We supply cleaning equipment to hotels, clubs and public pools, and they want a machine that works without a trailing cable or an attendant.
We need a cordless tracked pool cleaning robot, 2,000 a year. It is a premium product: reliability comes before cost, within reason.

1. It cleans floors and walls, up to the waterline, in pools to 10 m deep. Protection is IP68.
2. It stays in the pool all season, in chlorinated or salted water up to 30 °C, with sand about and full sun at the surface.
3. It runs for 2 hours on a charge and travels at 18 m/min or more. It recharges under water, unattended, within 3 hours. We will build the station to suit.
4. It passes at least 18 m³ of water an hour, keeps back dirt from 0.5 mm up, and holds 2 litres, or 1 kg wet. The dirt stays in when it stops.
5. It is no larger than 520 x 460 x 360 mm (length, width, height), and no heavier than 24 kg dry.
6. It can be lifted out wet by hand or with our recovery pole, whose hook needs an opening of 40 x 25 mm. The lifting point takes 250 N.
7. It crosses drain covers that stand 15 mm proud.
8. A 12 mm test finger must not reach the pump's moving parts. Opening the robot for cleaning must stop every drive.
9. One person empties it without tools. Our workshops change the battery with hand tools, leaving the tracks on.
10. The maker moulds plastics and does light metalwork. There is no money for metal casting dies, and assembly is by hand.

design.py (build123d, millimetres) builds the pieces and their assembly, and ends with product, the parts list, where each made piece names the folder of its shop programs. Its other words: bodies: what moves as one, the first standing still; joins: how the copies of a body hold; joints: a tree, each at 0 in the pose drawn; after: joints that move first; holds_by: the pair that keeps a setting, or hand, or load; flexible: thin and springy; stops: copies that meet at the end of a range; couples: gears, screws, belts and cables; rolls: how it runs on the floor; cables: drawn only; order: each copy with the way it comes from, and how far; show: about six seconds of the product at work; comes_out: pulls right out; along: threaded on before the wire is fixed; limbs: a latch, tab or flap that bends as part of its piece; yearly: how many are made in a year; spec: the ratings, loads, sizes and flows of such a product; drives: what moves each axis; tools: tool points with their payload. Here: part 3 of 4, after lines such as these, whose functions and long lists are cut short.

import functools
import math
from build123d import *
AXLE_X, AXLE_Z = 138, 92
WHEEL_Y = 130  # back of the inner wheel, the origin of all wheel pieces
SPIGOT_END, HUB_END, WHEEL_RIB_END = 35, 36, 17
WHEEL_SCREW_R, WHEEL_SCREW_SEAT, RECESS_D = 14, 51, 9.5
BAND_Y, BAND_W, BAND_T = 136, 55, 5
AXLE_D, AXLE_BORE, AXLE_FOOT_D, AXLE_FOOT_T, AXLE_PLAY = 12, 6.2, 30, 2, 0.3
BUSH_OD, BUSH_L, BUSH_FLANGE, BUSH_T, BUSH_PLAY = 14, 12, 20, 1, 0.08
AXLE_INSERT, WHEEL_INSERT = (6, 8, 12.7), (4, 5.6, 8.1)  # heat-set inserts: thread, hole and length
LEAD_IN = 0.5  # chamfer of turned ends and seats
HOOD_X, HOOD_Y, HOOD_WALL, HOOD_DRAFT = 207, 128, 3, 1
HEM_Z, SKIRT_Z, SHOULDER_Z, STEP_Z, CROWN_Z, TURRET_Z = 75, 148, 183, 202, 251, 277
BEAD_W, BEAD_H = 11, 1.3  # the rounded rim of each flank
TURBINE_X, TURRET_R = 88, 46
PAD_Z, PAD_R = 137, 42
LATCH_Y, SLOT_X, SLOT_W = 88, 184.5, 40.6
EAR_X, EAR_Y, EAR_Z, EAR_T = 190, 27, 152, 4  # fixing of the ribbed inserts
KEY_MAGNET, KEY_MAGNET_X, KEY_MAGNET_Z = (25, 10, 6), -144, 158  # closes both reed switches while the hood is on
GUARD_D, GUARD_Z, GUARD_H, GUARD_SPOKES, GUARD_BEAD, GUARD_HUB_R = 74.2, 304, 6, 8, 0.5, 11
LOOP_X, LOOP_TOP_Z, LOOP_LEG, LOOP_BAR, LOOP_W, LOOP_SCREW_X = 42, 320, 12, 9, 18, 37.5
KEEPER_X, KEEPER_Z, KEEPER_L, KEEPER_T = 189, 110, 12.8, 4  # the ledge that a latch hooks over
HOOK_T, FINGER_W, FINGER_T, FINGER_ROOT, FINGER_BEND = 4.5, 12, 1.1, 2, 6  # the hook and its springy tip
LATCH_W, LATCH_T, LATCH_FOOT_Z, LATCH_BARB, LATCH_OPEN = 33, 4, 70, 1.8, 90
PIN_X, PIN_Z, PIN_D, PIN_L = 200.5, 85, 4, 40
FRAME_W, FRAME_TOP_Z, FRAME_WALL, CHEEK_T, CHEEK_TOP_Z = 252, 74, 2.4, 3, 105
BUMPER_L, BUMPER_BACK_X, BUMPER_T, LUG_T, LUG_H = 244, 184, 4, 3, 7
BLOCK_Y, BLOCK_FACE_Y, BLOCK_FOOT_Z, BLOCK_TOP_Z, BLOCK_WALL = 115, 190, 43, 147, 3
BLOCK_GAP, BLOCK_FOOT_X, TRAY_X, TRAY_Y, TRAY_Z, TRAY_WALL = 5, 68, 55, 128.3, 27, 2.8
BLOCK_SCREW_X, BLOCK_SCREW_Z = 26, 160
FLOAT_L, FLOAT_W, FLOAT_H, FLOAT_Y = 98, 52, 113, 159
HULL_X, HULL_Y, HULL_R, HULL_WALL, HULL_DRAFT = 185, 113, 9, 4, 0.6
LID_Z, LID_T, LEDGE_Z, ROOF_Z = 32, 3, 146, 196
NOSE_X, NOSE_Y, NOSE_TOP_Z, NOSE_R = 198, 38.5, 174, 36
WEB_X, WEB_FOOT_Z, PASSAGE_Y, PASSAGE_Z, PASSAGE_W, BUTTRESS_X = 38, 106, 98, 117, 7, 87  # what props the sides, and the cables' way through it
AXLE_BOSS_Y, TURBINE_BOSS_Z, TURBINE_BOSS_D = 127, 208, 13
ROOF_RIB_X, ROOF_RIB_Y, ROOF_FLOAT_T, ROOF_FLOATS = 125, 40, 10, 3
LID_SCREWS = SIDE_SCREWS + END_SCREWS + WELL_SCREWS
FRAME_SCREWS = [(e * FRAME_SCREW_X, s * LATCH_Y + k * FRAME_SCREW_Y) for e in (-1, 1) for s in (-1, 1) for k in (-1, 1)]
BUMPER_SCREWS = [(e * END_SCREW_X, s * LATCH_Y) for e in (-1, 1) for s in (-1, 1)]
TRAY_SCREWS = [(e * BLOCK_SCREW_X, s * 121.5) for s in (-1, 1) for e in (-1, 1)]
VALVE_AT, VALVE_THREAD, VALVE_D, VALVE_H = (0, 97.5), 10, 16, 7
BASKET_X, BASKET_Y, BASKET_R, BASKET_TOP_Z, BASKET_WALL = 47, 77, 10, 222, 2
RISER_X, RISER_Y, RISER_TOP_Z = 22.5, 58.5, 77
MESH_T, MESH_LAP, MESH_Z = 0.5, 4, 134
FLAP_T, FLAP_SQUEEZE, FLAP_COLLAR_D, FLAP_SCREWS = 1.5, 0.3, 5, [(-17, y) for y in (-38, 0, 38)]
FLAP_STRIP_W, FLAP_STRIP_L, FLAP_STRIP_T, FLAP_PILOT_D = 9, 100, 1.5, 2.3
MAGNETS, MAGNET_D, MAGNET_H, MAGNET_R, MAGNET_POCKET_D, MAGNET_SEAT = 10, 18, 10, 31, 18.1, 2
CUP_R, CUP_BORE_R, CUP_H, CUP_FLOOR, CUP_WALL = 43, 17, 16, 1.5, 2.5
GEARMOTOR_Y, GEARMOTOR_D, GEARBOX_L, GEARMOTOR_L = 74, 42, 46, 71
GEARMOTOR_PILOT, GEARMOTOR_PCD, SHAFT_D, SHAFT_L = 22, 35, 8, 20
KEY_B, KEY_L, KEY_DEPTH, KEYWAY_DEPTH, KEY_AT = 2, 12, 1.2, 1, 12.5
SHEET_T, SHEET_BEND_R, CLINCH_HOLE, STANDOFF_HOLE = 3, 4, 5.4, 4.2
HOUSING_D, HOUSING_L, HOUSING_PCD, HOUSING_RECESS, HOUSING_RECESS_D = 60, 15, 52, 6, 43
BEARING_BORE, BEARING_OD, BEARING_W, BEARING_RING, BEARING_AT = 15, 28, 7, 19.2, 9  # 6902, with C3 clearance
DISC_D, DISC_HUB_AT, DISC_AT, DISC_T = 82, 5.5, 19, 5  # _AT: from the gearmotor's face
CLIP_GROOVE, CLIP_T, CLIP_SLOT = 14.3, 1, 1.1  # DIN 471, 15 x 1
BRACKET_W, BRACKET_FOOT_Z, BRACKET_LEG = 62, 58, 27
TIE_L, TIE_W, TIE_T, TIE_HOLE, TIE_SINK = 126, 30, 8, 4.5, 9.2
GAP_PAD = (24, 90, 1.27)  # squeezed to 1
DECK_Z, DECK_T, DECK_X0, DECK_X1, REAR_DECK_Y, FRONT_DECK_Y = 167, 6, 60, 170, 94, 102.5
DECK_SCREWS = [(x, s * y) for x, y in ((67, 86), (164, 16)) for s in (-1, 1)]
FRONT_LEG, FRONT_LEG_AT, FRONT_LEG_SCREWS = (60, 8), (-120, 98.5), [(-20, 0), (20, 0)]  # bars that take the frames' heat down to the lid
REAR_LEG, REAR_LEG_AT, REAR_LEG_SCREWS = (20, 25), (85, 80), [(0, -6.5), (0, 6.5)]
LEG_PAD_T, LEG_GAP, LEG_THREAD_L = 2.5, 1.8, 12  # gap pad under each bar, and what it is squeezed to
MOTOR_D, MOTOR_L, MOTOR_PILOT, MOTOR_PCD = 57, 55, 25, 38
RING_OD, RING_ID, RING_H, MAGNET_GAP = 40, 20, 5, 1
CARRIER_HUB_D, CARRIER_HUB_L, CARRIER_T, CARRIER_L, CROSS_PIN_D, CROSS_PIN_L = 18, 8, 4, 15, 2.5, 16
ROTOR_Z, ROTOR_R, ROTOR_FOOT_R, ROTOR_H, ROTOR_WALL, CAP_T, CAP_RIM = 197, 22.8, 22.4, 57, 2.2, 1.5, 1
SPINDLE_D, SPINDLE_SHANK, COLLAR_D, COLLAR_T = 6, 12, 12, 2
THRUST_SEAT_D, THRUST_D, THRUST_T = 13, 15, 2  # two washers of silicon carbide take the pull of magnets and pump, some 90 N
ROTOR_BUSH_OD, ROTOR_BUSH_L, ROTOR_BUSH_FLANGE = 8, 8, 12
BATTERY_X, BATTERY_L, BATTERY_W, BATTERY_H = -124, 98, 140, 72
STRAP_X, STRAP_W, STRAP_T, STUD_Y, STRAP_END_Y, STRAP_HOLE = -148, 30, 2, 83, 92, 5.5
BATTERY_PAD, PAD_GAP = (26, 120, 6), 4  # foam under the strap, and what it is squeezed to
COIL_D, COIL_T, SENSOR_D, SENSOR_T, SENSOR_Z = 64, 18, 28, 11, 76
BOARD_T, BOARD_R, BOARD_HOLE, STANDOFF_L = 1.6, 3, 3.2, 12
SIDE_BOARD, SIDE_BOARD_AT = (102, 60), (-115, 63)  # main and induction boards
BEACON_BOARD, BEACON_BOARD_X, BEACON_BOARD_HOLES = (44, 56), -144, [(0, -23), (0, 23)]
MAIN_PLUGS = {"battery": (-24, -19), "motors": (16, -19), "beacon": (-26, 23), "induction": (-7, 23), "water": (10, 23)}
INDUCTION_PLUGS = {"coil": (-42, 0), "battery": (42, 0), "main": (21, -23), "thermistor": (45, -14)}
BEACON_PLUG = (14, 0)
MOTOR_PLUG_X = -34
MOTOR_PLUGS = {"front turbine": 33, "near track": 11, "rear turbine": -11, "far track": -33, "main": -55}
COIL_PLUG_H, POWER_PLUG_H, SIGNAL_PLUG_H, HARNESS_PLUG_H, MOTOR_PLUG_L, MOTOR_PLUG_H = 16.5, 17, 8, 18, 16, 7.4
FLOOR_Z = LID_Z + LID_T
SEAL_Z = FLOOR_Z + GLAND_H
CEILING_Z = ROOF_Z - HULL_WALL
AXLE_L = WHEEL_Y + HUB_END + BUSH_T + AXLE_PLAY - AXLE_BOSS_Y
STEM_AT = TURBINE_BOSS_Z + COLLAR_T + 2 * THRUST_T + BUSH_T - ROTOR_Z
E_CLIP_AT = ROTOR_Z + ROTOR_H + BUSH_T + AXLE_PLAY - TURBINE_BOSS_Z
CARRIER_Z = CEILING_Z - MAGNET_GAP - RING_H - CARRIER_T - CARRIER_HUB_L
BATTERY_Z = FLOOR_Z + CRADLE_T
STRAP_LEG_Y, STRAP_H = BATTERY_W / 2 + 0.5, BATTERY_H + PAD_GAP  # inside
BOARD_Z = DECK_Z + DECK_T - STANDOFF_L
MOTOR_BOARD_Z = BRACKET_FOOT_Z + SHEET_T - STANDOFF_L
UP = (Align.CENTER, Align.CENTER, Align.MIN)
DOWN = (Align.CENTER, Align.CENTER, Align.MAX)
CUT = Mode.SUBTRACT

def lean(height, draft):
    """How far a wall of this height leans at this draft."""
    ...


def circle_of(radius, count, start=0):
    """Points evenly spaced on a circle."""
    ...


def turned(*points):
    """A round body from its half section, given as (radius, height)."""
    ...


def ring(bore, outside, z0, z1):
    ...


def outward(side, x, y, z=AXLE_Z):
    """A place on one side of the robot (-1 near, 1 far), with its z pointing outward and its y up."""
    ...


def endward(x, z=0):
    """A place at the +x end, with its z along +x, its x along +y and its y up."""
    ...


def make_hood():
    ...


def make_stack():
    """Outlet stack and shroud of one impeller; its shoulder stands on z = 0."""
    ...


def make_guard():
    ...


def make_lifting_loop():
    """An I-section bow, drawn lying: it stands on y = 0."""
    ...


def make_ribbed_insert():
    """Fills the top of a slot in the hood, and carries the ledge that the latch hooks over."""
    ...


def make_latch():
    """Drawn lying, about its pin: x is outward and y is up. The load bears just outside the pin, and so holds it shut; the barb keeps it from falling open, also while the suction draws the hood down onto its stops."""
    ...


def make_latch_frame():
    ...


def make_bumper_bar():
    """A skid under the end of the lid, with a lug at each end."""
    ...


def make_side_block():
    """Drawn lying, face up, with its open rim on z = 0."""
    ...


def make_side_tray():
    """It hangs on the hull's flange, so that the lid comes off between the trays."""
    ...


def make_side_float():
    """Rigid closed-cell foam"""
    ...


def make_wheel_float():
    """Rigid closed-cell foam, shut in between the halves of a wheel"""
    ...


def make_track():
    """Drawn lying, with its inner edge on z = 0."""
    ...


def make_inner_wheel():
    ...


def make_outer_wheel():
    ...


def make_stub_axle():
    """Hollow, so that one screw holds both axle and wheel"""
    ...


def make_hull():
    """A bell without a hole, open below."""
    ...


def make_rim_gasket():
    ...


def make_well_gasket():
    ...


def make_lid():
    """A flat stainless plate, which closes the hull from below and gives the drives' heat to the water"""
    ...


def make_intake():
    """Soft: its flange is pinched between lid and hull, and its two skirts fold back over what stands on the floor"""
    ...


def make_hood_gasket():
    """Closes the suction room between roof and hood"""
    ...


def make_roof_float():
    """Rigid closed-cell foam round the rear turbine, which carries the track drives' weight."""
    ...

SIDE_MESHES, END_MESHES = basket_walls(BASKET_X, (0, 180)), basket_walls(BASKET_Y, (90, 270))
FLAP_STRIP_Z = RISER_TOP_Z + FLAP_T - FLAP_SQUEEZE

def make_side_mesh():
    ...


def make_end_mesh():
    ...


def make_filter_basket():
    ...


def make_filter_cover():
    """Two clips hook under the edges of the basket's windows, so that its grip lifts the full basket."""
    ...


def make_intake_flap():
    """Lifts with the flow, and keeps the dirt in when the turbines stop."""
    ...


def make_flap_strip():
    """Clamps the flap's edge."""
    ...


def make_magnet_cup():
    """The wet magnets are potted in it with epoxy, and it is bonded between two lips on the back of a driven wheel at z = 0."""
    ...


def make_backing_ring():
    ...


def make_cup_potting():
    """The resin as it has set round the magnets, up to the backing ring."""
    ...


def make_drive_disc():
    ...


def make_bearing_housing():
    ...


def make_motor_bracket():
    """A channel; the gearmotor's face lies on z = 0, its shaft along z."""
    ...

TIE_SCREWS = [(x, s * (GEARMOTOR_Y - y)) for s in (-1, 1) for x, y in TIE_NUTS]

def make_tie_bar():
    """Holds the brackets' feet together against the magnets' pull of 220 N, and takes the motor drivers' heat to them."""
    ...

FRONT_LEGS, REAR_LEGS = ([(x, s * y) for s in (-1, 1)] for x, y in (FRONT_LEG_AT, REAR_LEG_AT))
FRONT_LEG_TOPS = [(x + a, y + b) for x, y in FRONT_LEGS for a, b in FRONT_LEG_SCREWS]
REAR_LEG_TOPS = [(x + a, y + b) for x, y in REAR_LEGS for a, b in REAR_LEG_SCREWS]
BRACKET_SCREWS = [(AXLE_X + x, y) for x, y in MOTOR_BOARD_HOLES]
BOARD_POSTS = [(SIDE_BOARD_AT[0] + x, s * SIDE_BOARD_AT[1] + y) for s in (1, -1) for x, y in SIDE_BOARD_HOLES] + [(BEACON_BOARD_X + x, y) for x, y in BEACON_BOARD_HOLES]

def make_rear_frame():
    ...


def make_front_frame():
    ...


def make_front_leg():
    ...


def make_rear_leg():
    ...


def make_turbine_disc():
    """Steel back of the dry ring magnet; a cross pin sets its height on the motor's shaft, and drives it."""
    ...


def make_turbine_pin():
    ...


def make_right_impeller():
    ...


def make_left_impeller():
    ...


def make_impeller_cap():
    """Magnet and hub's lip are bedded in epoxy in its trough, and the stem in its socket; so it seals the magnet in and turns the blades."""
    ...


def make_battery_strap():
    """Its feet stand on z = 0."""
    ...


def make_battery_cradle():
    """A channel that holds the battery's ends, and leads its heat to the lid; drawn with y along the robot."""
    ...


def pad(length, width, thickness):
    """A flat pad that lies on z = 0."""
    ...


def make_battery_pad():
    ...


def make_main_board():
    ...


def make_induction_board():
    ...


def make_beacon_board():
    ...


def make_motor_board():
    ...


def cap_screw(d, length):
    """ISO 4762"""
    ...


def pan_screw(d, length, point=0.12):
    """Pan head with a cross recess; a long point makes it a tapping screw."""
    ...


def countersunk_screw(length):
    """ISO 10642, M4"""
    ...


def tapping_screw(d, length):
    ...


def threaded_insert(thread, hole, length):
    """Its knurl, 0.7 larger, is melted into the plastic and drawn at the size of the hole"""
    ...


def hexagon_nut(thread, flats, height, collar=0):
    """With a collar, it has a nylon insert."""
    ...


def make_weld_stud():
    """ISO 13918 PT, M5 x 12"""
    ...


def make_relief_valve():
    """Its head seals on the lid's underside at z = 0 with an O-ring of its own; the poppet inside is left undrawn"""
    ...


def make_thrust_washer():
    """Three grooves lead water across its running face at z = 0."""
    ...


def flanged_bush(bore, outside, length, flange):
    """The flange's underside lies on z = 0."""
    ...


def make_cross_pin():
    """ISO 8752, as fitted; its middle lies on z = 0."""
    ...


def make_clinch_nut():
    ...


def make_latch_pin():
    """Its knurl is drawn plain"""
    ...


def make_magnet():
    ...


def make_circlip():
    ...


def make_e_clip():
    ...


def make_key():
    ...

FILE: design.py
def make_gearmotor():
    """Planetary gearbox, flat brushless motor and encoder; its face lies on z = 0."""
    r, bore = GEARMOTOR_D / 2, SHAFT_D / 2 + 0.02
    with BuildPart() as case:
        add(turned((0, -GEARMOTOR_L), (r - 1.5, -GEARMOTOR_L), (r - 1, 7 - GEARMOTOR_L), (r + 0.5, 7 - GEARMOTOR_L), (r + 0.5, -GEARBOX_L - 2), (r - 1, -GEARBOX_L - 2), (r - 1, -GEARBOX_L),
                   (r, -GEARBOX_L), (r, -0.5), (r - 0.5, 0), (GEARMOTOR_PILOT / 2, 0), (GEARMOTOR_PILOT / 2, 2), (bore, 2), (bore, -13.9), (13.5, -13.9), (13.5, -18.1), (0, -18.1)))
        with PolarLocations(GEARMOTOR_PCD / 2, 4, 45):
            Cylinder(1.5, 8, align=DOWN, mode=CUT)
    return case.part


def make_gearmotor_shaft():
    r = SHAFT_D / 2 - 0.01
    with BuildPart() as shaft:
        add(turned((0, -18), (13, -18), (13, -14), (r, -14), (r, SHAFT_L - 0.5), (r - 0.5, SHAFT_L), (0, SHAFT_L)))  # with the last planet carrier
        with Locations((SHAFT_D / 2 - KEY_DEPTH, 0, KEY_AT)):
            Box(KEY_B, KEY_B, KEY_L, align=(Align.MIN, Align.CENTER, Align.CENTER), mode=CUT)
    return shaft.part


def make_turbine_motor():
    r, bore = MOTOR_D / 2, SHAFT_D / 2 + 0.02
    with BuildPart() as case:
        add(turned((0, -MOTOR_L), (r - 2, -MOTOR_L), (r, 2 - MOTOR_L), (r, 16 - MOTOR_L), (r - 0.6, 16 - MOTOR_L), (r - 0.6, -12), (r, -12), (r, -1), (r - 1, 0),
                   (MOTOR_PILOT / 2, 0), (MOTOR_PILOT / 2, 2), (bore, 2), (bore, -13.9), (13.5, -13.9), (13.5, -38.1), (0, -38.1)))
        with PolarLocations(MOTOR_PCD / 2, 4, 45):
            Cylinder(2, 8, align=DOWN, mode=CUT)
    return case.part


def make_turbine_motor_shaft():
    r = SHAFT_D / 2 - 0.01
    with BuildPart() as shaft:
        add(turned((0, -38), (13, -38), (13, -14), (r, -14), (r, SHAFT_L - 0.5), (r - 0.5, SHAFT_L), (0, SHAFT_L)))  # with its rotor
        with Locations(endward(0, CARRIER_Z + CARRIER_HUB_L / 2 - DECK_Z)):
            Hole(CROSS_PIN_D / 2, SHAFT_D)
    return shaft.part


def pack(length, width, height, r):
    """A soft-cornered package that stands on z = 0."""
    with BuildPart() as box:
        Box(length, width, height, align=UP)
        fillet(box.edges(), r)
    return box.part


def make_ring_magnet():
    with BuildPart() as magnet:
        add(ring(RING_ID, RING_OD, 0, RING_H))
        chamfer(magnet.edges().filter_by(GeomType.CIRCLE), LEAD_IN)
    return magnet.part


def make_coil():
    """Litz winding in a ferrite pot core; its open face lies on z = 0."""
    r = COIL_D / 2
    return turned((3, 0), (12, 0), (12, -1), (r - 4.5, -1), (r - 4.5, 0), (r - 1, 0), (r, -1), (r, 1 - COIL_T), (r - 1, -COIL_T), (3, -COIL_T))


def make_water_sensor():
    return turned((0, 0), (SENSOR_D / 2, 0), (SENSOR_D / 2, 2 - SENSOR_T), (SENSOR_D / 2 - 2, -SENSOR_T), (0, -SENSOR_T))


def upright_connector(length, width, height):
    """A board socket with its keyed plug in it, drawn as one"""
    with BuildPart() as pair:
        Box(length, width, 0.6 * height, align=UP)
        Box(length - 1.2, width - 1, height, align=UP)
        with Locations((0, width / 2, 0.35 * height)):
            Box(3, 1.6, 0.55 * height, align=UP)
    return pair.part


def make_motor_connector():
    """A right-angle socket with its latched plug, which points to -x, drawn as one"""
    with BuildPart() as pair:
        Box(10, 18.6, MOTOR_PLUG_H, align=UP)
        with Locations((0, 0, 0.3)):
            Box(MOTOR_PLUG_L, 16, MOTOR_PLUG_H - 0.6, align=(Align.MAX, Align.CENTER, Align.MIN))
        with Locations((-6, 0, MOTOR_PLUG_H - 0.4)):
            Box(11, 3.5, 2.4, align=UP)
    return pair.part


# ---------------------------------------------------------------- where the pieces stand

SIDES = (-1, 1)  # near, far
FLIP = Rot(X=180)
WHEELS = [outward(s, e * AXLE_X, WHEEL_Y) for e in (1, -1) for s in SIDES]  # the two driven ones first
AXLES = [place * Pos(Z=AXLE_BOSS_Y - WHEEL_Y) for place in WHEELS]
DRIVES = [outward(s, AXLE_X, GEARMOTOR_Y) for s in SIDES]
TURBINES = [Rot(Z=turn) * Pos(TURBINE_X, 0) for turn in (180, 0)]  # front, rear
ENDS = [Rot(Z=turn) for turn in (180, 0)]  # front, rear
CORNERS = [end * Pos(0, s * LATCH_Y) for end in ENDS for s in SIDES]
HUNG = {"main": Pos(*SIDE_BOARD_AT, BOARD_Z) * FLIP, "induction": Pos(SIDE_BOARD_AT[0], -SIDE_BOARD_AT[1], BOARD_Z) * FLIP,
        "beacon": Pos(BEACON_BOARD_X, 0, BOARD_Z) * FLIP, "motor": Pos(AXLE_X, 0, MOTOR_BOARD_Z) * FLIP}  # boards, parts downward
UNDER_TIE = Pos(AXLE_X, 0, BRACKET_FOOT_Z - TIE_T) * FLIP
IN_FLANK = outward(1, KEY_MAGNET_X, HOOD_Y - HOOD_WALL - BEAD_H - lean(KEY_MAGNET_Z - HEM_Z, HOOD_DRAFT), KEY_MAGNET_Z) * Rot(X=180 - HOOD_DRAFT)


def ring_of(places, radius, count, start, z):
    return [place * Pos(x, y, z) for place in places for x, y in circle_of(radius, count, start)]


def in_nose(turn, z):
    """A place on the inner face of a nose, z pointing out through the wall."""
    return Rot(Z=turn) * endward(NOSE_X - HULL_WALL - lean(z - SEAL_Z, HULL_DRAFT), z) * Rot(X=-HULL_DRAFT)


def on_board(board, at, height=0):
    return HUNG[board] * Pos(*at, BOARD_T + height)


POWER_PLUGS = [("main", MAIN_PLUGS["battery"], 0), ("induction", INDUCTION_PLUGS["battery"], 90)]
SIGNAL_PLUGS = [("main", MAIN_PLUGS["beacon"]), ("main", MAIN_PLUGS["water"]), ("beacon", BEACON_PLUG)]
CHARGE_PLUGS = [("main", MAIN_PLUGS["induction"]), ("induction", INDUCTION_PLUGS["main"])]

if __name__ == "__main__":
    inner_wheel, outer_wheel, track, axle = make_inner_wheel(), make_outer_wheel(), make_track(), make_stub_axle()
    ribbed_insert, latch_frame, latch, latch_pin = make_ribbed_insert(), make_latch_frame(), make_latch(), make_latch_pin()
    side_block, side_float, roof_float, bumper = make_side_block(), make_side_float(), make_roof_float(), make_bumper_bar()
    stack, guard, side_mesh, end_mesh, side_tray = make_stack(), make_guard(), make_side_mesh(), make_end_mesh(), make_side_tray()
    cup, backing, disc, housing, bracket = make_magnet_cup(), make_backing_ring(), make_drive_disc(), make_bearing_housing(), make_motor_bracket()
    gearmotor, gear_shaft, key, circlip, magnet = make_gearmotor(), make_gearmotor_shaft(), make_key(), make_circlip(), make_magnet()
    motor, motor_shaft, turbine_disc, turbine_pin, cap = make_turbine_motor(), make_turbine_motor_shaft(), make_turbine_disc(), make_turbine_pin(), make_impeller_cap()
    cross_pin, e_clip, clinch_nut, motor_connector = make_cross_pin(), make_e_clip(), make_clinch_nut(), make_motor_connector()
    wheel_bush, rotor_bush = flanged_bush(AXLE_D, BUSH_OD, BUSH_L, BUSH_FLANGE), flanged_bush(SPINDLE_D, ROTOR_BUSH_OD, ROTOR_BUSH_L, ROTOR_BUSH_FLANGE)
    inner_ring, outer_ring = ring(BEARING_BORE, BEARING_RING, 0, BEARING_W), ring(BEARING_RING + 0.1, BEARING_OD, 0, BEARING_W)
    ring_magnet, rotor_washer, axle_washer, standoff = make_ring_magnet(), ring(21, 37, 0, 3), ring(6.4, 18, 0, 1.6), ring(3, 4.2, 0, STANDOFF_L)
    axle_insert, wheel_insert, weld_stud, lock_nut = threaded_insert(*AXLE_INSERT), threaded_insert(*WHEEL_INSERT), make_weld_stud(), hexagon_nut(5, 8, 4.7, 1.5)
    power_connector, signal_connector, charge_connector = upright_connector(10.2, 5.2, POWER_PLUG_H), upright_connector(9.9, 4.5, SIGNAL_PLUG_H), upright_connector(11.9, 4.5, SIGNAL_PLUG_H)
    wheel_float, tie_screw, bumper_screw, potting = make_wheel_float(), countersunk_screw(14), countersunk_screw(8), make_cup_potting()
    front_leg, rear_leg, front_pad, rear_pad = make_front_leg(), make_rear_leg(), pad(*FRONT_LEG, LEG_PAD_T), pad(*REAR_LEG, LEG_PAD_T)
    thrust_seat, thrust_washer = ring(SPINDLE_D, THRUST_SEAT_D, 0, THRUST_T), make_thrust_washer()
    cord_z = (FLOOR_Z + SEAL_Z) / 2
    assembly = Compound(children=[
        Location() * make_hull(),  # Hull-1
        Pos(Z=LID_Z) * make_lid(),  # Lid-1
        Location() * make_intake(),  # Intake-1
        Pos(*VALVE_AT, LID_Z) * make_relief_valve(),  # Relief valve-1
        Pos(*VALVE_AT, FLOOR_Z) * hexagon_nut(VALVE_THREAD, 16, 5),  # Valve nut-1
        Pos(Z=cord_z) * make_rim_gasket(),  # Rim gasket-1
        Pos(Z=cord_z) * make_well_gasket(),  # Well gasket-1
        *[Pos(x, y, LID_Z) * FLIP * tapping_screw(4.2, 16) for x, y in LID_SCREWS],  # Lid screw
        *[Pos(x, y, SEAL_Z) * FLIP * tapping_screw(3.5, 16) for x, y in FRAME_SCREWS],  # End screw
        *[end * bumper for end in ENDS],  # Bumper bar
        *[Pos(x, y, LID_Z - BUMPER_T + 0.12) * FLIP * bumper_screw for x, y in BUMPER_SCREWS],  # Bumper screw
        *[end * latch_frame for end in ENDS],  # Latch frame
        *[corner * outward(-1, PIN_X, 0, PIN_Z) * latch for corner in CORNERS],  # Latch
        *[corner * outward(-1, PIN_X, -PIN_L / 2, PIN_Z) * latch_pin for corner in CORNERS],  # Latch pin
        *[end * side_tray for end in ENDS],  # Side tray
        *[Pos(x, y, SEAL_Z) * FLIP * tapping_screw(3.5, 16) for x, y in TRAY_SCREWS],  # Tray screw
        *[outward(s, 0, BLOCK_Y) * side_block for s in SIDES],  # Side block
        *[outward(s, e * BLOCK_SCREW_X, BLOCK_Y + BLOCK_WALL, BLOCK_SCREW_Z) * tapping_screw(3.5, 9.5) for s in SIDES for e in (-1, 1)],  # Block screw
        *[Pos(0, s * FLOAT_Y, TRAY_Z + TRAY_WALL) * side_float for s in SIDES],  # Side float
        *[TURBINES[1] * Pos(Z=ROOF_Z + layer * ROOF_FLOAT_T) * roof_float for layer in range(ROOF_FLOATS)],  # Roof float
        Pos(Z=ROOF_Z) * make_hood_gasket(),  # Hood gasket-1
        Location() * make_hood(),  # Hood-1
        IN_FLANK * pack(*KEY_MAGNET, 0.5),  # Hood magnet-1
        *[corner * ribbed_insert for corner in CORNERS],  # Ribbed insert
        *[corner * Pos(EAR_X, s * EAR_Y, EAR_Z - EAR_T) * FLIP * tapping_screw(3.5, 16) for corner in CORNERS for s in SIDES],  # Insert screw

        *[place * Pos(Z=TURRET_Z) * stack for place in TURBINES],  # Stack
        *[place * Pos(Z=GUARD_Z) * guard for place in TURBINES],  # Guard
        outward(-1, 0, 0, TURRET_Z) * make_lifting_loop(),  # Lifting loop-1
        *[Pos(e * LOOP_SCREW_X, 0, TURRET_Z - HOOD_WALL) * FLIP * tapping_screw(4.2, 16) for e in (-1, 1)],  # Loop screw
        Location() * make_filter_basket(),  # Filter basket-1
        *[place * Pos(Z=-MESH_T) * side_mesh for place in SIDE_MESHES],  # Side mesh
        *[place * Pos(Z=-MESH_T) * end_mesh for place in END_MESHES],  # End mesh
        Pos(Z=RISER_TOP_Z) * make_intake_flap(),  # Intake flap-1
        Pos(*FLAP_SCREWS[1], FLAP_STRIP_Z) * make_flap_strip(),  # Flap strip-1
        *[Pos(x, y, FLAP_STRIP_Z + FLAP_STRIP_T) * tapping_screw(2.9, 9.5) for x, y in FLAP_SCREWS],  # Flap screw
        Pos(Z=BASKET_TOP_Z) * make_filter_cover(),  # Filter cover-1
        *[outward(s, 0, BAND_Y) * track for s in SIDES],  # Track
        *[place * inner_wheel for place in WHEELS],  # Inner wheel
        *[place * outer_wheel for place in WHEELS],  # Outer wheel
        *[place * Pos(Z=WHEEL_RIB_END) * wheel_float for place in WHEELS],  # Wheel float
        *[place * wheel_insert for place in ring_of(WHEELS, WHEEL_SCREW_R, 3, 90, HUB_END)],  # Wheel insert
        *[place * cap_screw(4, 25) for place in ring_of(WHEELS, WHEEL_SCREW_R, 3, 90, WHEEL_SCREW_SEAT)],  # Wheel screw
        *[place * end * wheel_bush for place in WHEELS for end in (FLIP, Pos(Z=HUB_END))],  # Wheel bush
        *[place * axle for place in AXLES],  # Stub axle
        *[place * axle_insert for place in AXLES],  # Axle insert
        *[place * Pos(Z=AXLE_L) * axle_washer for place in AXLES],  # Axle washer
        *[place * Pos(Z=AXLE_L + 1.6) * cap_screw(6, 50) for place in AXLES],  # Axle screw
        *[place * cup for place in WHEELS[:2]],  # Magnet cup
        *[place * magnet for place in ring_of(WHEELS[:2], MAGNET_R, MAGNETS, 0, CUP_FLOOR - CUP_H)],  # Wet magnet
        *[place * Pos(Z=CUP_FLOOR - CUP_H + MAGNET_H) * backing for place in WHEELS[:2]],  # Backing ring
        *[place * potting for place in WHEELS[:2]],  # Cup potting
        *[place * magnet for place in ring_of(DRIVES, MAGNET_R, MAGNETS, 0, DISC_AT + DISC_T - MAGNET_SEAT)],  # Dry magnet
        *[place * Pos(Z=DISC_HUB_AT) * disc for place in DRIVES],  # Drive disc
        *[place * Pos(Z=BEARING_AT) * inner_ring for place in DRIVES],  # Bearing inner ring
        *[place * Pos(Z=BEARING_AT) * outer_ring for place in DRIVES],  # Bearing outer ring
        *[place * Pos(Z=BEARING_AT - CLIP_T) * circlip for place in DRIVES],  # Circlip
        *[place * Pos(Z=SHEET_T) * housing for place in DRIVES],  # Bearing housing
        *[place * FLIP * cap_screw(4, 12) for place in ring_of(DRIVES, HOUSING_PCD / 2, 3, 90, 0)],  # Housing screw
        *[place * gearmotor for place in DRIVES],  # Gearmotor
        *[place * gear_shaft for place in DRIVES],  # Gearmotor shaft
        *[place * Pos(SHAFT_D / 2 - KEY_DEPTH, 0, KEY_AT) * Rot(Y=90) * key for place in DRIVES],  # Key
        *[place * cap_screw(3, 8) for place in ring_of(DRIVES, GEARMOTOR_PCD / 2, 4, 45, SHEET_T)],  # Gearmotor screw
        *[place * bracket for place in DRIVES],  # Motor bracket
        *[Pos(x, y, DECK_Z - SHEET_T) * FLIP * clinch_nut for x, y in sorted(BRACKET_SCREWS, key=lambda p: p[1])],  # Clinch nut
        *[Pos(AXLE_X + x, y, BRACKET_FOOT_Z + SHEET_T) * clinch_nut for x, y in TIE_SCREWS],  # Clinch nut
        *[Pos(x, y, DECK_Z + DECK_T) * cap_screw(4, 12) for x, y in BRACKET_SCREWS],  # Bracket screw
        UNDER_TIE * make_tie_bar(),  # Tie bar-1
        *[UNDER_TIE * Pos(x, y, -0.12) * tie_screw for x, y in TIE_SCREWS],  # Tie screw
        Pos(AXLE_X, 0, MOTOR_BOARD_Z) * pad(*GAP_PAD),  # Thermal pad-1
        TURBINES[0] * Pos(Z=DECK_Z) * make_front_frame(),  # Front frame-1
        TURBINES[1] * Pos(Z=DECK_Z) * make_rear_frame(),  # Rear frame-1
        *[Pos(e * x, y, DECK_Z) * FLIP * tapping_screw(4.2, 19) for e in (-1, 1) for x, y in DECK_SCREWS],  # Frame screw
        *[Pos(x, y, DECK_Z) * front_leg for x, y in FRONT_LEGS],  # Front leg
        *[Pos(x, y, DECK_Z) * rear_leg for x, y in REAR_LEGS],  # Rear leg
        *[Pos(x, y, DECK_Z + DECK_T) * cap_screw(4, 16) for x, y in FRONT_LEG_TOPS + REAR_LEG_TOPS],  # Leg screw
        *[Pos(x, y, FLOOR_Z + LEG_GAP - LEG_PAD_T) * front_pad for x, y in FRONT_LEGS],  # Front leg pad
        *[Pos(x, y, FLOOR_Z + LEG_GAP - LEG_PAD_T) * rear_pad for x, y in REAR_LEGS],  # Rear leg pad
        *[place * Pos(Z=DECK_Z) * motor for place in TURBINES],  # Turbine motor
        *[place * Pos(Z=DECK_Z) * motor_shaft for place in TURBINES],  # Turbine motor shaft
        *[place * cap_screw(4, 12) for place in ring_of(TURBINES, MOTOR_PCD / 2, 4, 45, DECK_Z + DECK_T)],  # Motor screw
        *[place * Pos(Z=CARRIER_Z) * turbine_disc for place in TURBINES],  # Turbine disc
        *[place * endward(0, CARRIER_Z + CARRIER_HUB_L / 2) * cross_pin for place in TURBINES],  # Cross pin
        *[place * Pos(Z=CEILING_Z - MAGNET_GAP - RING_H) * ring_magnet for place in TURBINES],  # Dry ring magnet
        *[place * Pos(Z=TURBINE_BOSS_Z) * turbine_pin for place in TURBINES],  # Turbine pin
        *[place * Pos(Z=TURBINE_BOSS_Z + COLLAR_T) * thrust_seat for place in TURBINES],  # Thrust seat
        *[place * Pos(Z=TURBINE_BOSS_Z + COLLAR_T + THRUST_T) * thrust_washer for place in TURBINES],  # Thrust washer
        TURBINES[0] * Pos(Z=ROTOR_Z) * make_right_impeller(),  # Right impeller-1
        TURBINES[1] * Pos(Z=ROTOR_Z) * make_left_impeller(),  # Left impeller-1
        *[place * Pos(Z=ROTOR_Z) * cap for place in TURBINES],  # Impeller cap
        *[place * Pos(Z=ROTOR_Z + CAP_T) * ring_magnet for place in TURBINES],  # Wet ring magnet
        *[place * Pos(Z=ROTOR_Z + CAP_T + RING_H) * rotor_washer for place in TURBINES],  # Backing washer
        *[place * Pos(Z=ROTOR_Z) * end * rotor_bush for place in TURBINES for end in (Pos(Z=STEM_AT) * FLIP, Pos(Z=ROTOR_H))],  # Impeller bush
        *[place * Pos(Z=TURBINE_BOSS_Z + E_CLIP_AT) * e_clip for place in TURBINES],  # E-clip
        *[Pos(STRAP_X, s * STUD_Y, FLOOR_Z) * weld_stud for s in SIDES],  # Weld stud
        Pos(BATTERY_X, 0, FLOOR_Z) * Rot(Z=90) * make_battery_cradle(),  # Battery cradle-1
        Pos(BATTERY_X, 0, BATTERY_Z) * pack(BATTERY_L, BATTERY_W, BATTERY_H, 4),  # Battery-1
        Pos(STRAP_X, 0, BATTERY_Z) * make_battery_strap(),  # Battery strap-1
        Pos(STRAP_X, 0, BATTERY_Z + STRAP_H - BATTERY_PAD[2]) * make_battery_pad(),  # Battery pad-1
        *[Pos(STRAP_X, s * STUD_Y, BATTERY_Z + STRAP_T) * lock_nut for s in SIDES],  # Strap nut
        in_nose(180, PAD_Z) * make_coil(),  # Receiving coil-1
        in_nose(180, SENSOR_Z) * make_water_sensor(),  # Water sensor-1
        in_nose(0, LEDGE_Z - 25) * FLIP * pack(50, 60, 12, 3),  # Desiccant pack-1
        HUNG["main"] * make_main_board(),  # Main board-1
        HUNG["induction"] * make_induction_board(),  # Induction board-1
        HUNG["beacon"] * make_beacon_board(),  # Beacon board-1
        HUNG["motor"] * make_motor_board(),  # Motor board-1
        *[Pos(x, y, BOARD_Z + STANDOFF_L) * FLIP * standoff for x, y in BOARD_POSTS],  # Standoff
        *[Pos(x, y, MOTOR_BOARD_Z + STANDOFF_L) * FLIP * standoff for x, y in sorted(BRACKET_SCREWS, key=lambda p: p[1])],  # Standoff
        *[Pos(x, y, z - BOARD_T) * FLIP * pan_screw(3, 8) for points, z in ((BOARD_POSTS, BOARD_Z), (BRACKET_SCREWS, MOTOR_BOARD_Z)) for x, y in points],  # Board screw
        *[on_board(board, at) * Rot(Z=turn) * power_connector for board, at, turn in POWER_PLUGS],  # Power connector
        on_board("induction", INDUCTION_PLUGS["coil"]) * Rot(Z=90) * upright_connector(15.8, 8.5, COIL_PLUG_H),  # Coil connector-1
        *[on_board(*where) * signal_connector for where in SIGNAL_PLUGS],  # Signal connector
        *[on_board(*where) * charge_connector for where in CHARGE_PLUGS],  # Charge connector
        on_board("induction", INDUCTION_PLUGS["thermistor"]) * upright_connector(5.9, 4.5, SIGNAL_PLUG_H),  # Thermistor connector-1
        on_board("main", MAIN_PLUGS["motors"]) * upright_connector(18.6, 7.4, HARNESS_PLUG_H),  # Harness connector-1
        *[on_board("motor", (MOTOR_PLUG_X, y)) * motor_connector for y in MOTOR_PLUGS.values()],  # Motor connector
    ])


# ---------------------------------------------------------------- the product

BLUE, WHITE, GREY = "#1688cc plastic", "white plastic", "#c4c6cc plastic"
X, Y, Z = (1, 0, 0), (0, 1, 0), (0, 0, 1)
BELOW, FRONT = (0, 0, -1), (-1, 0, 0)
NAMES = {"side": ("near", "far"), "wheel": ("near track", "far track", "near idler", "far idler"), "turbine": ("front turbine", "rear turbine")}
IMPELLERS = ("Right impeller-1", "Left impeller-1")
CONNECTORS = {"Main board-1": ["Power connector-1", "Harness connector-1", "Signal connector-1", "Signal connector-2", "Charge connector-1"],
              "Induction board-1": ["Power connector-2", "Coil connector-1", "Charge connector-2", "Thermistor connector-1"], "Beacon board-1": ["Signal connector-3"],
              "Motor board-1": [f"Motor connector-{k}" for k in range(1, 6)]}


def lot(name, each, k=1):
    """The k-th lot of a piece's copies, each of that many."""
    return [f"{name}-{n}" for n in range((k - 1) * each + 1, k * each + 1)]


def made(name, material, finish, **more):
    return {name: {"folder": name.lower().replace(" ", "_"), "material": material, "finish": finish, **more}}


def stainless(standard):
    return {"bought": standard, "material": "stainless steel 316", "finish": "stainless steel"}


def tapped(d, pitch, pcd, count, start, z0, z1):
    return [{"male": False, "d": d, "pitch": pitch, "from": [x, y, z0], "to": [x, y, z1]} for x, y in circle_of(pcd / 2, count, start)]


def insert(thread, hole, length, pitch, grams):
    name = f"heat-set threaded insert M{thread} x {length}, knurl {hole + 0.7:.1f}, for a hole of {hole}, stainless A4"
    return {**stainless(name), "grams": grams, "threads": tapped(thread, pitch, 0, 1, 0, 0, -length)}


def put(copies, way=None, travel=None, **more):
    return {"put": [copies] if isinstance(copies, str) else copies, **({"from": way, "travel": travel} if way else {}), **more}


def wheel_body(k):
    wheel = [f"Inner wheel-{k}", f"Outer wheel-{k}", f"Wheel float-{k}", *lot("Wheel insert", 3, k), *lot("Wheel screw", 3, k), *lot("Wheel bush", 2, k)]
    drive = [f"{name}-{k}" for name in ("Magnet cup", "Backing ring", "Cup potting", "Drive disc", "Bearing inner ring", "Circlip", "Gearmotor shaft", "Key")]
    return wheel + drive + lot("Wet magnet", MAGNETS, k) + lot("Dry magnet", MAGNETS, k) if k < 3 else wheel


def turbine_body(k):
    names = ("Turbine motor shaft", "Turbine disc", "Cross pin", "Dry ring magnet", "Impeller cap", "Wet ring magnet", "Backing washer", "Thrust washer")
    return [IMPELLERS[k - 1], *[f"{name}-{k}" for name in names], *lot("Impeller bush", 2, k)]


def drive_steps(k):
    out, back = (0, SIDES[k - 1], 0), (0, -SIDES[k - 1], 0)
    coupling = [put(f"Bearing housing-{k}"), put([f"Bearing outer ring-{k}", f"Bearing inner ring-{k}"], back, 20), put(f"Drive disc-{k}", out, 20),
                put(f"Circlip-{k}", back, 12), put(lot("Dry magnet", MAGNETS, k), out, 10)]
    unit = [put(f"Motor bracket-{k}"), put(lot("Clinch nut", 2, k), BELOW, 10), put(lot("Clinch nut", 2, 2 + k), Z, 10), put(lot("Standoff", 2, 5 + k), Z, 15),
            put([f"Gearmotor-{k}", f"Gearmotor shaft-{k}"], back, 50), put(lot("Gearmotor screw", 4, k), out, 15), put(f"Key-{k}", (-SIDES[k - 1], 0, 0), 10),
            {"group": f"coupling {k}", "steps": coupling}, put(f"@coupling {k}", out, 25), put(lot("Housing screw", 3, k), back, 20)]
    return [{"group": f"drive {k}", "steps": unit}, put(f"@drive {k}", BELOW, 20)]


def turbine_steps(k):
    return [put([f"Turbine motor-{k}", f"Turbine motor shaft-{k}"], BELOW, 25), put(lot("Motor screw", 4, k), Z, 15), put(f"Turbine disc-{k}", Z, 20),
            put(f"Cross pin-{k}", (SIDES[k - 1], 0, 0), 20), put(f"Dry ring magnet-{k}", Z, 10)]


def leg_steps(k, end):
    return [put(lot(f"{end} leg", 2), BELOW, 20), put(lot("Leg screw", 4, k), Z, 18), put(lot(f"{end} leg pad", 2), BELOW, 10)]


def impeller_steps(k):
    low, high = lot("Impeller bush", 2, k)
    cap = [put(f"Impeller cap-{k}"), put(f"Wet ring magnet-{k}", Z, 20), put(f"Backing washer-{k}", Z, 15)]
    rotor = [put(IMPELLERS[k - 1]), put(high, Z, 10), put(low, BELOW, 28), {"group": f"cap {k}", "steps": cap}, put(f"@cap {k}", BELOW, 25), put(f"Thrust washer-{k}", BELOW, 20)]
    return [put(f"Thrust seat-{k}", Z, 55), {"group": f"impeller {k}", "steps": rotor}, put(f"@impeller {k}", Z, 65), put(f"E-clip-{k}", (-SIDES[k - 1], 0, 0), 12)]


def wheel_steps(k):
    s = SIDES[(k - 1) % 2]
    out, back = (0, s, 0), (0, -s, 0)
    inner, outer = lot("Wheel bush", 2, k)
    wheel = [put(f"Inner wheel-{k}"), put(lot("Wheel insert", 3, k), out, 12), put(outer, out, 15), put(inner, back, 15)]
    if k < 3:
        cup = [put(f"Magnet cup-{k}"), put(lot("Wet magnet", MAGNETS, k), out, 18), put(f"Cup potting-{k}", in_place="poured"), put(f"Backing ring-{k}", out, 10)]
        wheel += [{"group": f"cup {k}", "steps": cup}, put(f"@cup {k}", back, 10)]
    return [put(f"Stub axle-{k}", out, 20), {"group": f"wheel {k}", "steps": wheel}, put(f"@wheel {k}", out, 80), put(f"Axle washer-{k}", out, 10), put(f"Axle screw-{k}", out, 55)]


def side_steps(k):
    out = (0, SIDES[k - 1], 0)
    return [put(f"Side tray-{k}", path=[(0, 0, 1), (0, 20 * SIDES[k - 1], 0)]), put(lot("Tray screw", 2, k), BELOW, 25), put(f"Side float-{k}", Z, 30), put(f"Side block-{k}", Z, 130), put(lot("Block screw", 2, k), out, 15), *wheel_steps(k), *wheel_steps(k + 2),
            put(f"Track-{k}", in_place="opened"),  # it is endless, and stretched over the wheels
            put([f"Wheel float-{k}", f"Wheel float-{k + 2}"], out, 40), put([f"Outer wheel-{k}", f"Outer wheel-{k + 2}"], out, 60), put(lot("Wheel screw", 3, k) + lot("Wheel screw", 3, k + 2), out, 30)]


def board_steps(board, screws):
    return [{"group": board, "steps": [put(board), put(CONNECTORS[board], BELOW, 10)]}, put(f"@{board}", BELOW, 140), put(screws, BELOW, 12)]


def latch_steps(k):
    e, (first, second) = SIDES[k - 1], lot("Latch pin", 2, k)
    unit = [put(f"Latch frame-{k}"), put(lot("Latch", 2, k), Z, 50), put(first, (0, -e, 0), 45), put(second, (0, e, 0), 45)]
    return [{"group": f"latches {k}", "steps": unit}, put(f"@latches {k}", path=[(0, 0, HEM_Z - FRAME_TOP_Z - 0.2), (30 * e, 0, 0)])]


def cable(d, finish, *points):
    """Points (x, y, z) on the frame, each with the direction in which the cable passes."""
    return {"d": d, "finish": finish, "through": [["frame", list(at), list(way)] for at, way in points]}


def passage(side, way):
    """A cable's points in the slots of the two webs on one side of the well, going along x."""
    return [((e * way * WEB_X, side * PASSAGE_Y, PASSAGE_Z), (way, 0, 0)) for e in (-1, 1)]


def service_loop(s, aside=0):
    """A battery lead's slack, laid beside the battery: the lid comes far enough off to reach the plug."""
    y = s * (STUD_Y + 3 - aside)
    return [((-88, s * (50 - aside), BATTERY_TOP_Z), Z), ((-108, s * (56 - aside), 127), (-1, s * 0.3, 0)), ((-142, s * (72 - aside), 123), (-1, s * 0.6, -0.2)),
            ((-171, y, 88), BELOW), ((-154, y, 70), X), ((-137, y, 88), Z)]


def plug(board, at, height):
    return tuple(on_board(board, at, height).position)


def motor_plug(name):
    return plug("motor", (MOTOR_PLUG_X - MOTOR_PLUG_L, MOTOR_PLUGS[name]), MOTOR_PLUG_H / 2)


GEARMOTOR = "brushless planetary gear motor 42 mm, 24 V 30 W, 71:1, 45 rpm, 3.5 N m, with Hall sensors and encoder"
TURBINE_MOTOR = "brushless motor 57 x 55, 24 V 52 W 2.8 A, 2500 rpm, 0.2 N m (0.6 peak), with Hall sensors, cross-drilled shaft, bearings for 90 N axial"
RING_MAGNET = {"bought": "ring magnet 40 x 20 x 5, six poles on its face, neodymium N38SH, epoxy coated", "material": "neodymium", "finish": "black paint", "grams": 35}
MAGNET = {"bought": "MAGNET 18x10", "material": "neodymium", "finish": "nickel", "grams": 19}
BUSH = {"material": "filled PPS with solid lubricant", "finish": "dark grey plastic"}  # doesn't swell under water
CARBIDE = {"material": "silicon carbide", "finish": "dark grey ceramic"}
GAP_FILLER = {"material": "silicone", "finish": "pink silicone"}
BATTERY_TOP_Z, MOTOR_FOOT_Z = BATTERY_Z + BATTERY_H, DECK_Z - MOTOR_L
LATCHES = [f"latch {k}" for k in range(1, 5)]
OPEN = {name: LATCH_OPEN for name in LATCHES}

product = {
    "name": "Cordless tracked pool cleaning robot",
    "yearly": 2000,
    "pieces": {
        **made("Hull", "PBT-GF30", BLUE), **made("Rim gasket", "silicone", "red silicone"), **made("Well gasket", "silicone", "red silicone"), **made("Intake", "TPE", "#c4c6cc rubber"),
        **made("Lid", "stainless steel 316", "stainless steel", threads=[{"male": False, "d": 4, "pitch": 0.7, "from": [x, y, 0], "to": [x, y, LID_T]} for x, y in BUMPER_SCREWS]),
        **made("Bumper bar", "ASA", GREY), **made("Latch frame", "ASA", BLUE), **made("Latch", "ASA", GREY), **made("Side block", "ASA", WHITE), **made("Side tray", "ASA", BLUE),
        **made("Side float", "foam", "light grey foam"), **made("Roof float", "foam", "light grey foam"), **made("Wheel float", "foam", "light grey foam"),  # rigid PVC foam of 60 g/l
        **made("Hood gasket", "foam", "black foam"), **made("Battery pad", "foam", "black foam"), **made("Tie bar", "aluminium 6061-T6", "aluminium"),
        **made("Hood", "ASA", WHITE), **made("Ribbed insert", "ASA", BLUE), **made("Stack", "ASA", "#dcdce0 plastic"), **made("Guard", "ASA", GREY), **made("Lifting loop", "PP-GF30", BLUE),
        **made("Filter basket", "PP", "grey plastic"), **made("Side mesh", "fabric", "white fabric"), **made("End mesh", "fabric", "white fabric"),
        **made("Intake flap", "silicone", "white silicone"), **made("Flap strip", "stainless steel 316", "stainless steel"), **made("Filter cover", "PP", "grey plastic"),
        **made("Track", "rubber EPDM", "#c9cacf rubber"), **made("Inner wheel", "PBT-GF30", BLUE), **made("Outer wheel", "ASA", BLUE), **made("Stub axle", "stainless steel 316", "stainless steel"),
        **made("Magnet cup", "PBT-GF30", BLUE), **made("Backing ring", "mild steel S235", "zinc steel"), **made("Drive disc", "free-cutting steel 11SMnPb30", "zinc steel"),
        **made("Bearing housing", "aluminium 6061-T6", "aluminium", threads=tapped(4, 0.7, HOUSING_PCD, 3, 90, 0, HOUSING_L)),
        **made("Motor bracket", "mild steel S235", "zinc steel"), **made("Front frame", "aluminium 5052-H32", "aluminium"), **made("Rear frame", "aluminium 5052-H32", "aluminium"),
        **made("Turbine disc", "free-cutting steel 11SMnPb30", "zinc steel"), **made("Turbine pin", "stainless steel 316", "stainless steel"),
        **made("Right impeller", "PBT-GF30", "dark grey plastic"), **made("Left impeller", "PBT-GF30", "dark grey plastic"), **made("Impeller cap", "PBT-GF30", "dark grey plastic"),
        **made("Battery strap", "stainless steel 316", "stainless steel"), **made("Battery cradle", "stainless steel 316", "stainless steel"),  # as lid and studs: any damp in the hull gathers here
        **made("Front leg", "aluminium 6061-T6", "aluminium", threads=[{"male": False, "d": 4, "pitch": 0.7, "from": [x, y, 0], "to": [x, y, -LEG_THREAD_L]} for x, y in FRONT_LEG_SCREWS]),
        **made("Rear leg", "aluminium 6061-T6", "aluminium", threads=[{"male": False, "d": 4, "pitch": 0.7, "from": [x, y, 0], "to": [x, y, -LEG_THREAD_L]} for x, y in REAR_LEG_SCREWS]),
        **made("Main board", "FR4", "green"), **made("Induction board", "FR4", "green"), **made("Beacon board", "FR4", "green"), **made("Motor board", "FR4", "green"),
        # Every machine screw has a locking patch to DIN 267-28, which its name leaves out
        "Lid screw": stainless("TAPPING 4.2x16"), "End screw": stainless("TAPPING 3.5x16"), "Block screw": stainless("TAPPING 3.5x9.5"), "Insert screw": stainless("TAPPING 3.5x16"),
        "Tray screw": stainless("TAPPING 3.5x16"), "Bumper screw": stainless("ISO10642 M4x8"), "Flap screw": stainless("TAPPING 2.9x9.5"),
        "Loop screw": stainless("TAPPING 4.2x16"), "Frame screw": stainless("TAPPING 4.2x19"), "Strap nut": stainless("ISO7040 M5"), "Valve nut": stainless("ISO4035 M10x1"),
        "Latch pin": {**stainless("knurled hinge pin 4 x 40 for plastics, straight knurl at one end, stainless A4"), "grams": 4}, "Tie screw": {"bought": "ISO10642 M4x14"},
        "Thermal pad": {"bought": "thermal gap pad 24 x 90 x 1.27, 3 W/m K, self-adhesive", "grams": 8, **GAP_FILLER},
        "Front leg pad": {"bought": "thermal gap pad 60 x 8 x 2.5, 6 W/m K, self-adhesive", "grams": 3.7, **GAP_FILLER},
        "Rear leg pad": {"bought": "thermal gap pad 20 x 25 x 2.5, 6 W/m K, self-adhesive", "grams": 3.9, **GAP_FILLER},
        "Relief valve": {**stainless("pressure relief valve M10 x 1 with O-ring, opens outward at 0.3 bar, shut to 10 bar from outside, takes a vacuum test adapter, stainless A4"), "grams": 12,
                         "threads": [{"male": True, "d": VALVE_THREAD, "pitch": 1, "from": [0, 0, 1], "to": [0, 0, 10]}]},
        "Weld stud": {**stainless("weld stud M5 x 12, ISO 13918 PT, stainless A4"), "grams": 1.7, "threads": [{"male": True, "d": 5, "pitch": 0.8, "from": [0, 0, 2], "to": [0, 0, 12]}]},
        "Thrust seat": {"bought": "ceramic thrust washer 6 x 13 x 2 for magnet-drive pumps, lapped", "grams": 0.6, **CARBIDE},
        "Thrust washer": {"bought": "ceramic thrust washer 6.4 x 15 x 2 for magnet-drive pumps, lapped and grooved", "grams": 0.9, **CARBIDE},
        "Cup potting": {"bought": "epoxy potting resin", "material": "epoxy resin", "finish": "black plastic", "grams": 14},
        "Hood magnet": {"bought": "block magnet 25 x 10 x 6, magnetised along its length, neodymium in a plastic jacket", "material": "neodymium", "finish": "black plastic", "grams": 9},
        "Wheel insert": insert(*WHEEL_INSERT, 0.7, 0.9), "Wheel screw": stainless("ISO4762 M4x25"), "Axle insert": insert(*AXLE_INSERT, 1, 2.7), "Axle screw": stainless("ISO4762 M6x50"),
        "Axle washer": {**stainless("large washer ISO7093 M6, 18 x 1.6, stainless A4"), "grams": 2.8}, "E-clip": stainless("DIN6799 5"),
        "Housing screw": {"bought": "ISO4762 M4x12"}, "Gearmotor screw": {"bought": "ISO4762 M3x8"}, "Bracket screw": {"bought": "ISO4762 M4x12"}, "Motor screw": {"bought": "ISO4762 M4x12"},
        "Leg screw": {"bought": "ISO4762 M4x16"}, "Clinch nut": {"bought": "CLINCH M4"}, "Standoff": {"bought": "STANDOFF M3x12"}, "Board screw": {"bought": "ISO7045 M3x8"},
        "Cross pin": {"bought": "slotted spring pin ISO 8752 2.5 x 16, heavy duty, 4.38 kN", "material": "spring steel", "finish": "oiled spring steel", "grams": 0.368, "flexible": True},
        "Backing washer": {"bought": "ISO7089 M20"},
        "Bearing inner ring": {"bought": "BEARING 6902"}, "Bearing outer ring": {"bought": "BEARING 6902"},
        "Wheel bush": {"bought": "flanged plain bush 12 x 14 x 12, flange 20, plastic", "grams": 1.1, **BUSH},
        "Impeller bush": {"bought": "flanged plain bush 6 x 8 x 8, flange 12, plastic", "grams": 0.4, **BUSH},
        "Circlip": {"bought": "shaft circlip DIN 471 15 x 1, groove 14.3 x 1.1", "material": "spring steel", "finish": "blackened spring steel", "grams": 0.72, "flexible": True},
        "Key": {"bought": "square-ended parallel key DIN6885 B 2 x 2 x 12, steel C45", "material": "steel C45", "finish": "bright steel", "grams": 0.38},
        "Wet magnet": MAGNET, "Dry magnet": MAGNET, "Wet ring magnet": RING_MAGNET, "Dry ring magnet": RING_MAGNET,
        "Gearmotor": {"bought": GEARMOTOR, "material": "steel", "finish": "steel", "grams": 520, "threads": tapped(3, 0.5, GEARMOTOR_PCD, 4, 45, 0, -8)},
        "Gearmotor shaft": {"bought": GEARMOTOR, "material": "steel C45", "finish": "steel", "grams": 30},
        "Turbine motor": {"bought": TURBINE_MOTOR, "material": "steel and aluminium", "finish": "black paint", "grams": 490, "threads": tapped(4, 0.7, MOTOR_PCD, 4, 45, 0, -8)},
        "Turbine motor shaft": {"bought": TURBINE_MOTOR, "material": "steel C45", "finish": "steel", "grams": 110},
        "Battery": {"bought": "lithium-ion battery pack 25.9 V 17.5 Ah, 7s5p, with protection board and thermistor", "material": "lithium-ion cells", "finish": "#2a5caa plastic", "grams": 2000},
        "Receiving coil": {"bought": "wireless power receiver coil 64 x 18, centre-tapped litz winding in a ferrite pot core, 30 V 8 A", "material": "ferrite and copper", "finish": "copper", "grams": 240},
        "Water sensor": {"bought": "capacitive through-wall water sensor 28 x 11, 3.3 V", "material": "ABS", "finish": "black plastic", "grams": 12},
        "Desiccant pack": {"bought": "silica gel desiccant pack 25 g, self-adhesive", "material": "silica gel in paper", "finish": "#d9c9a0 paper", "grams": 27},
        "Power connector": {"bought": "XT30 connector, 2 poles 15 A, upright board socket with plug", "material": "PA6", "finish": "yellow plastic", "grams": 2.5},
        "Coil connector": {"bought": "JST VH connector, 4 poles 10 A, upright board socket with plug", "material": "PA6", "finish": "white plastic", "grams": 2},
        "Signal connector": {"bought": "JST PH connector, 4 poles 2 A, upright board socket with plug", "material": "PA6", "finish": "white plastic", "grams": 0.5},
        "Charge connector": {"bought": "JST PH connector, 5 poles 2 A, upright board socket with plug", "material": "PA6", "finish": "white plastic", "grams": 0.6},
        "Thermistor connector": {"bought": "JST PH connector, 2 poles 2 A, upright board socket with plug", "material": "PA6", "finish": "white plastic", "grams": 0.3},
        "Harness connector": {"bought": "Micro-Fit 3.0 connector, 10 poles 5 A, upright board socket with plug", "material": "PA6", "finish": "black plastic", "grams": 3.5},
        "Motor connector": {"bought": "Micro-Fit 3.0 connector, 10 poles 5 A, right-angle board socket with plug", "material": "PA6", "finish": "black plastic", "grams": 3.5},
    },
    # Each motor turns a disc of magnets inside the hull, which draws the magnets of its wheel or impeller round through the unbroken wall.
    # The couplings slip at about 6 N m (tracks) and 0.6 N m (turbines); their two halves stand here as one body
    "bodies": {
        "frame": ["Hull-1"],
        **{name: wheel_body(k) for k, name in enumerate(NAMES["wheel"], 1)},
        **{name: turbine_body(k) for k, name in enumerate(NAMES["turbine"], 1)},
        **{name: [f"Latch-{k}"] for k, name in enumerate(LATCHES, 1)},
        "hood": ["Hood-1", "Hood magnet-1", "Lifting loop-1", *lot("Loop screw", 2), *lot("Stack", 2), *lot("Guard", 2), *lot("Ribbed insert", 4), *lot("Insert screw", 8)],
        "filter": ["Filter basket-1", "Filter cover-1", "Intake flap-1", "Flap strip-1", *lot("Flap screw", 3), *lot("Side mesh", 2), *lot("End mesh", 2)],
    },
    "joins": [
        *[[copy, "Hull-1", "press"] for copy in lot("Axle insert", 4) + lot("Turbine pin", 2)],
        *[[copy, "Hull-1", "glue"] for copy in ["Receiving coil-1", "Water sensor-1", "Desiccant pack-1", "Hood gasket-1", "Roof float-1"]],
        *[[f"Roof float-{k + 1}", f"Roof float-{k}", "glue"] for k in range(1, ROOF_FLOATS)],
        *[[copy, "Lid-1", "weld"] for copy in lot("Weld stud", 2)],
        *[[f"{end} leg pad-{k}", f"{end} leg-{k}", "glue"] for end in ("Front", "Rear") for k in (1, 2)],
        *[[copy, "Front frame-1", "press"] for copy in lot("Standoff", 10)],
        *[[copy, board, "solder"] for board, copies in CONNECTORS.items() for copy in copies],
        *[[copy, "Filter basket-1", "weld"] for copy in lot("Side mesh", 2) + lot("End mesh", 2)],
        ["Battery pad-1", "Battery strap-1", "glue"], ["Thermal pad-1", "Tie bar-1", "glue"], ["Filter cover-1", "Filter basket-1", "snap"], ["Hood magnet-1", "Hood-1", "glue"],
        *[[f"Latch pin-{k}", f"Latch frame-{(k + 1) // 2}", "press"] for k in range(1, 5)],
        *[[copy, f"Inner wheel-{k}", "press"] for k in range(1, 5) for copy in lot("Wheel insert", 3, k) + lot("Wheel bush", 2, k)],
        *[join for k in (1, 2) for join in (
            [f"Side float-{k}", f"Side tray-{k}", "glue"], [f"Stack-{k}", "Hood-1", "weld"], [f"Guard-{k}", f"Stack-{k}", "snap"],
            [f"Magnet cup-{k}", f"Inner wheel-{k}", "glue"], [f"Cup potting-{k}", f"Magnet cup-{k}", "glue"],
            *[[copy, f"Backing ring-{k}", "glue"] for copy in lot("Wet magnet", MAGNETS, k)],
            *[[copy, f"Drive disc-{k}", "glue"] for copy in lot("Dry magnet", MAGNETS, k)],
            [f"Bearing inner ring-{k}", f"Drive disc-{k}", "press"], [f"Bearing outer ring-{k}", f"Bearing housing-{k}", "glue"],
            *[[copy, f"Motor bracket-{k}", "press"] for copy in lot("Clinch nut", 2, k) + lot("Clinch nut", 2, 2 + k) + lot("Standoff", 2, 5 + k)],
            [f"Dry ring magnet-{k}", f"Turbine disc-{k}", "glue"], [f"Wet ring magnet-{k}", f"Backing washer-{k}", "glue"],
            [f"Wet ring magnet-{k}", f"Impeller cap-{k}", "glue"], [f"Impeller cap-{k}", IMPELLERS[k - 1], "glue"], [f"Cross pin-{k}", f"Turbine disc-{k}", "press"],
            [f"Thrust seat-{k}", f"Turbine pin-{k}", "glue"], [f"Thrust washer-{k}", f"Impeller cap-{k}", "glue"],
            *[[copy, IMPELLERS[k - 1], "press"] for copy in lot("Impeller bush", 2, k)])],
    ],
    "joints": [
        *[{"name": name, "type": "hinge", "on": "frame", "moves": name, "at": tuple(place.position), "axis": Y} for name, place in zip(NAMES["wheel"], WHEELS)],
        *[{"name": name, "type": "hinge", "on": "frame", "moves": name, "at": (e * TURBINE_X, 0, ROTOR_Z), "axis": (0, 0, e)} for name, e in zip(NAMES["turbine"], (-1, 1))],
        *[{"name": name, "type": "hinge", "on": "frame", "moves": name, "at": tuple((corner * Pos(PIN_X, 0, PIN_Z)).position), "axis": (0, -1 if k < 3 else 1, 0),
           "range": [0, LATCH_OPEN], "after": {f"finger {k}": FINGER_BEND}, "holds_by": [f"Latch-{k}", f"Ribbed insert-{k}"]} for k, (name, corner) in enumerate(zip(LATCHES, CORNERS), 1)],
        # With the latches open, hood and filter lie by their weight and are lifted out by hand.
        {"name": "hood", "type": "slide", "on": "frame", "moves": "hood", "at": (0, 0, ROOF_Z), "axis": Z, "range": [0, 360], "comes_out": True, "holds_by": "hand", "after": OPEN},
        {"name": "filter", "type": "slide", "on": "frame", "moves": "filter", "at": (0, 0, ROOF_Z), "axis": Z, "range": [0, 160], "comes_out": True, "holds_by": "hand", "after": {**OPEN, "hood": 360}},
    ],
    "stops": [{"joint": name, "at": LATCH_OPEN, "between": [f"Latch-{k}", f"Latch frame-{(k + 1) // 2}"]} for k, name in enumerate(LATCHES, 1)],
    "couples": [{"follows": f"{side} idler", "drive": f"{side} track", "between": [f"Inner wheel-{k + 2}", f"Inner wheel-{k}"], "belt": f"Track-{k}"} for k, side in enumerate(NAMES["side"], 1)],

    "limbs": [{"name": "flap", "of": "Intake flap-1", "box": [[11 - RISER_X, -RISER_Y, 0], [RISER_X, RISER_Y, FLAP_T]], "at": [11 - RISER_X, 0, RISER_TOP_Z + FLAP_T], "axis": (0, -1, 0), "range": [0, 60]},
              *[{"name": f"finger {k}", "of": f"Latch-{k}", "box": [[KEEPER_X - PIN_X - 4, KEEPER_Z - PIN_Z - LATCH_BARB - 0.3, -LATCH_W], [-FINGER_ROOT, KEEPER_Z - PIN_Z + HOOK_T, LATCH_W]],
                 "at": tuple((corner * Pos(PIN_X - FINGER_ROOT, 0, KEEPER_Z + FINGER_T / 2)).position), "axis": (0, -1 if k < 3 else 1, 0), "range": [0, FINGER_BEND]}
                for k, corner in enumerate(CORNERS, 1)]],
    "rolls": {"along": X, "wheels": [[name, f"Outer wheel-{k}"] for k, name in enumerate(NAMES["wheel"][:2], 1)]},
    "drives": [
        *[{"joint": name, "by": [f"Gearmotor-{k}", f"Gearmotor shaft-{k}"], "rated": 3.5, "peak": 5, "speed": 270} for k, name in enumerate(NAMES["wheel"][:2], 1)],  # peak: at the drivers' current limits
        *[{"joint": name, "by": [f"Turbine motor-{k}", f"Turbine motor shaft-{k}"], "rated": 0.2, "peak": 0.3, "speed": 15000} for k, name in enumerate(NAMES["turbine"], 1)],
    ],
    "tools": [{"on": "Filter basket-1", "at": (0, 0, MESH_Z), "payload_kg": 1}],
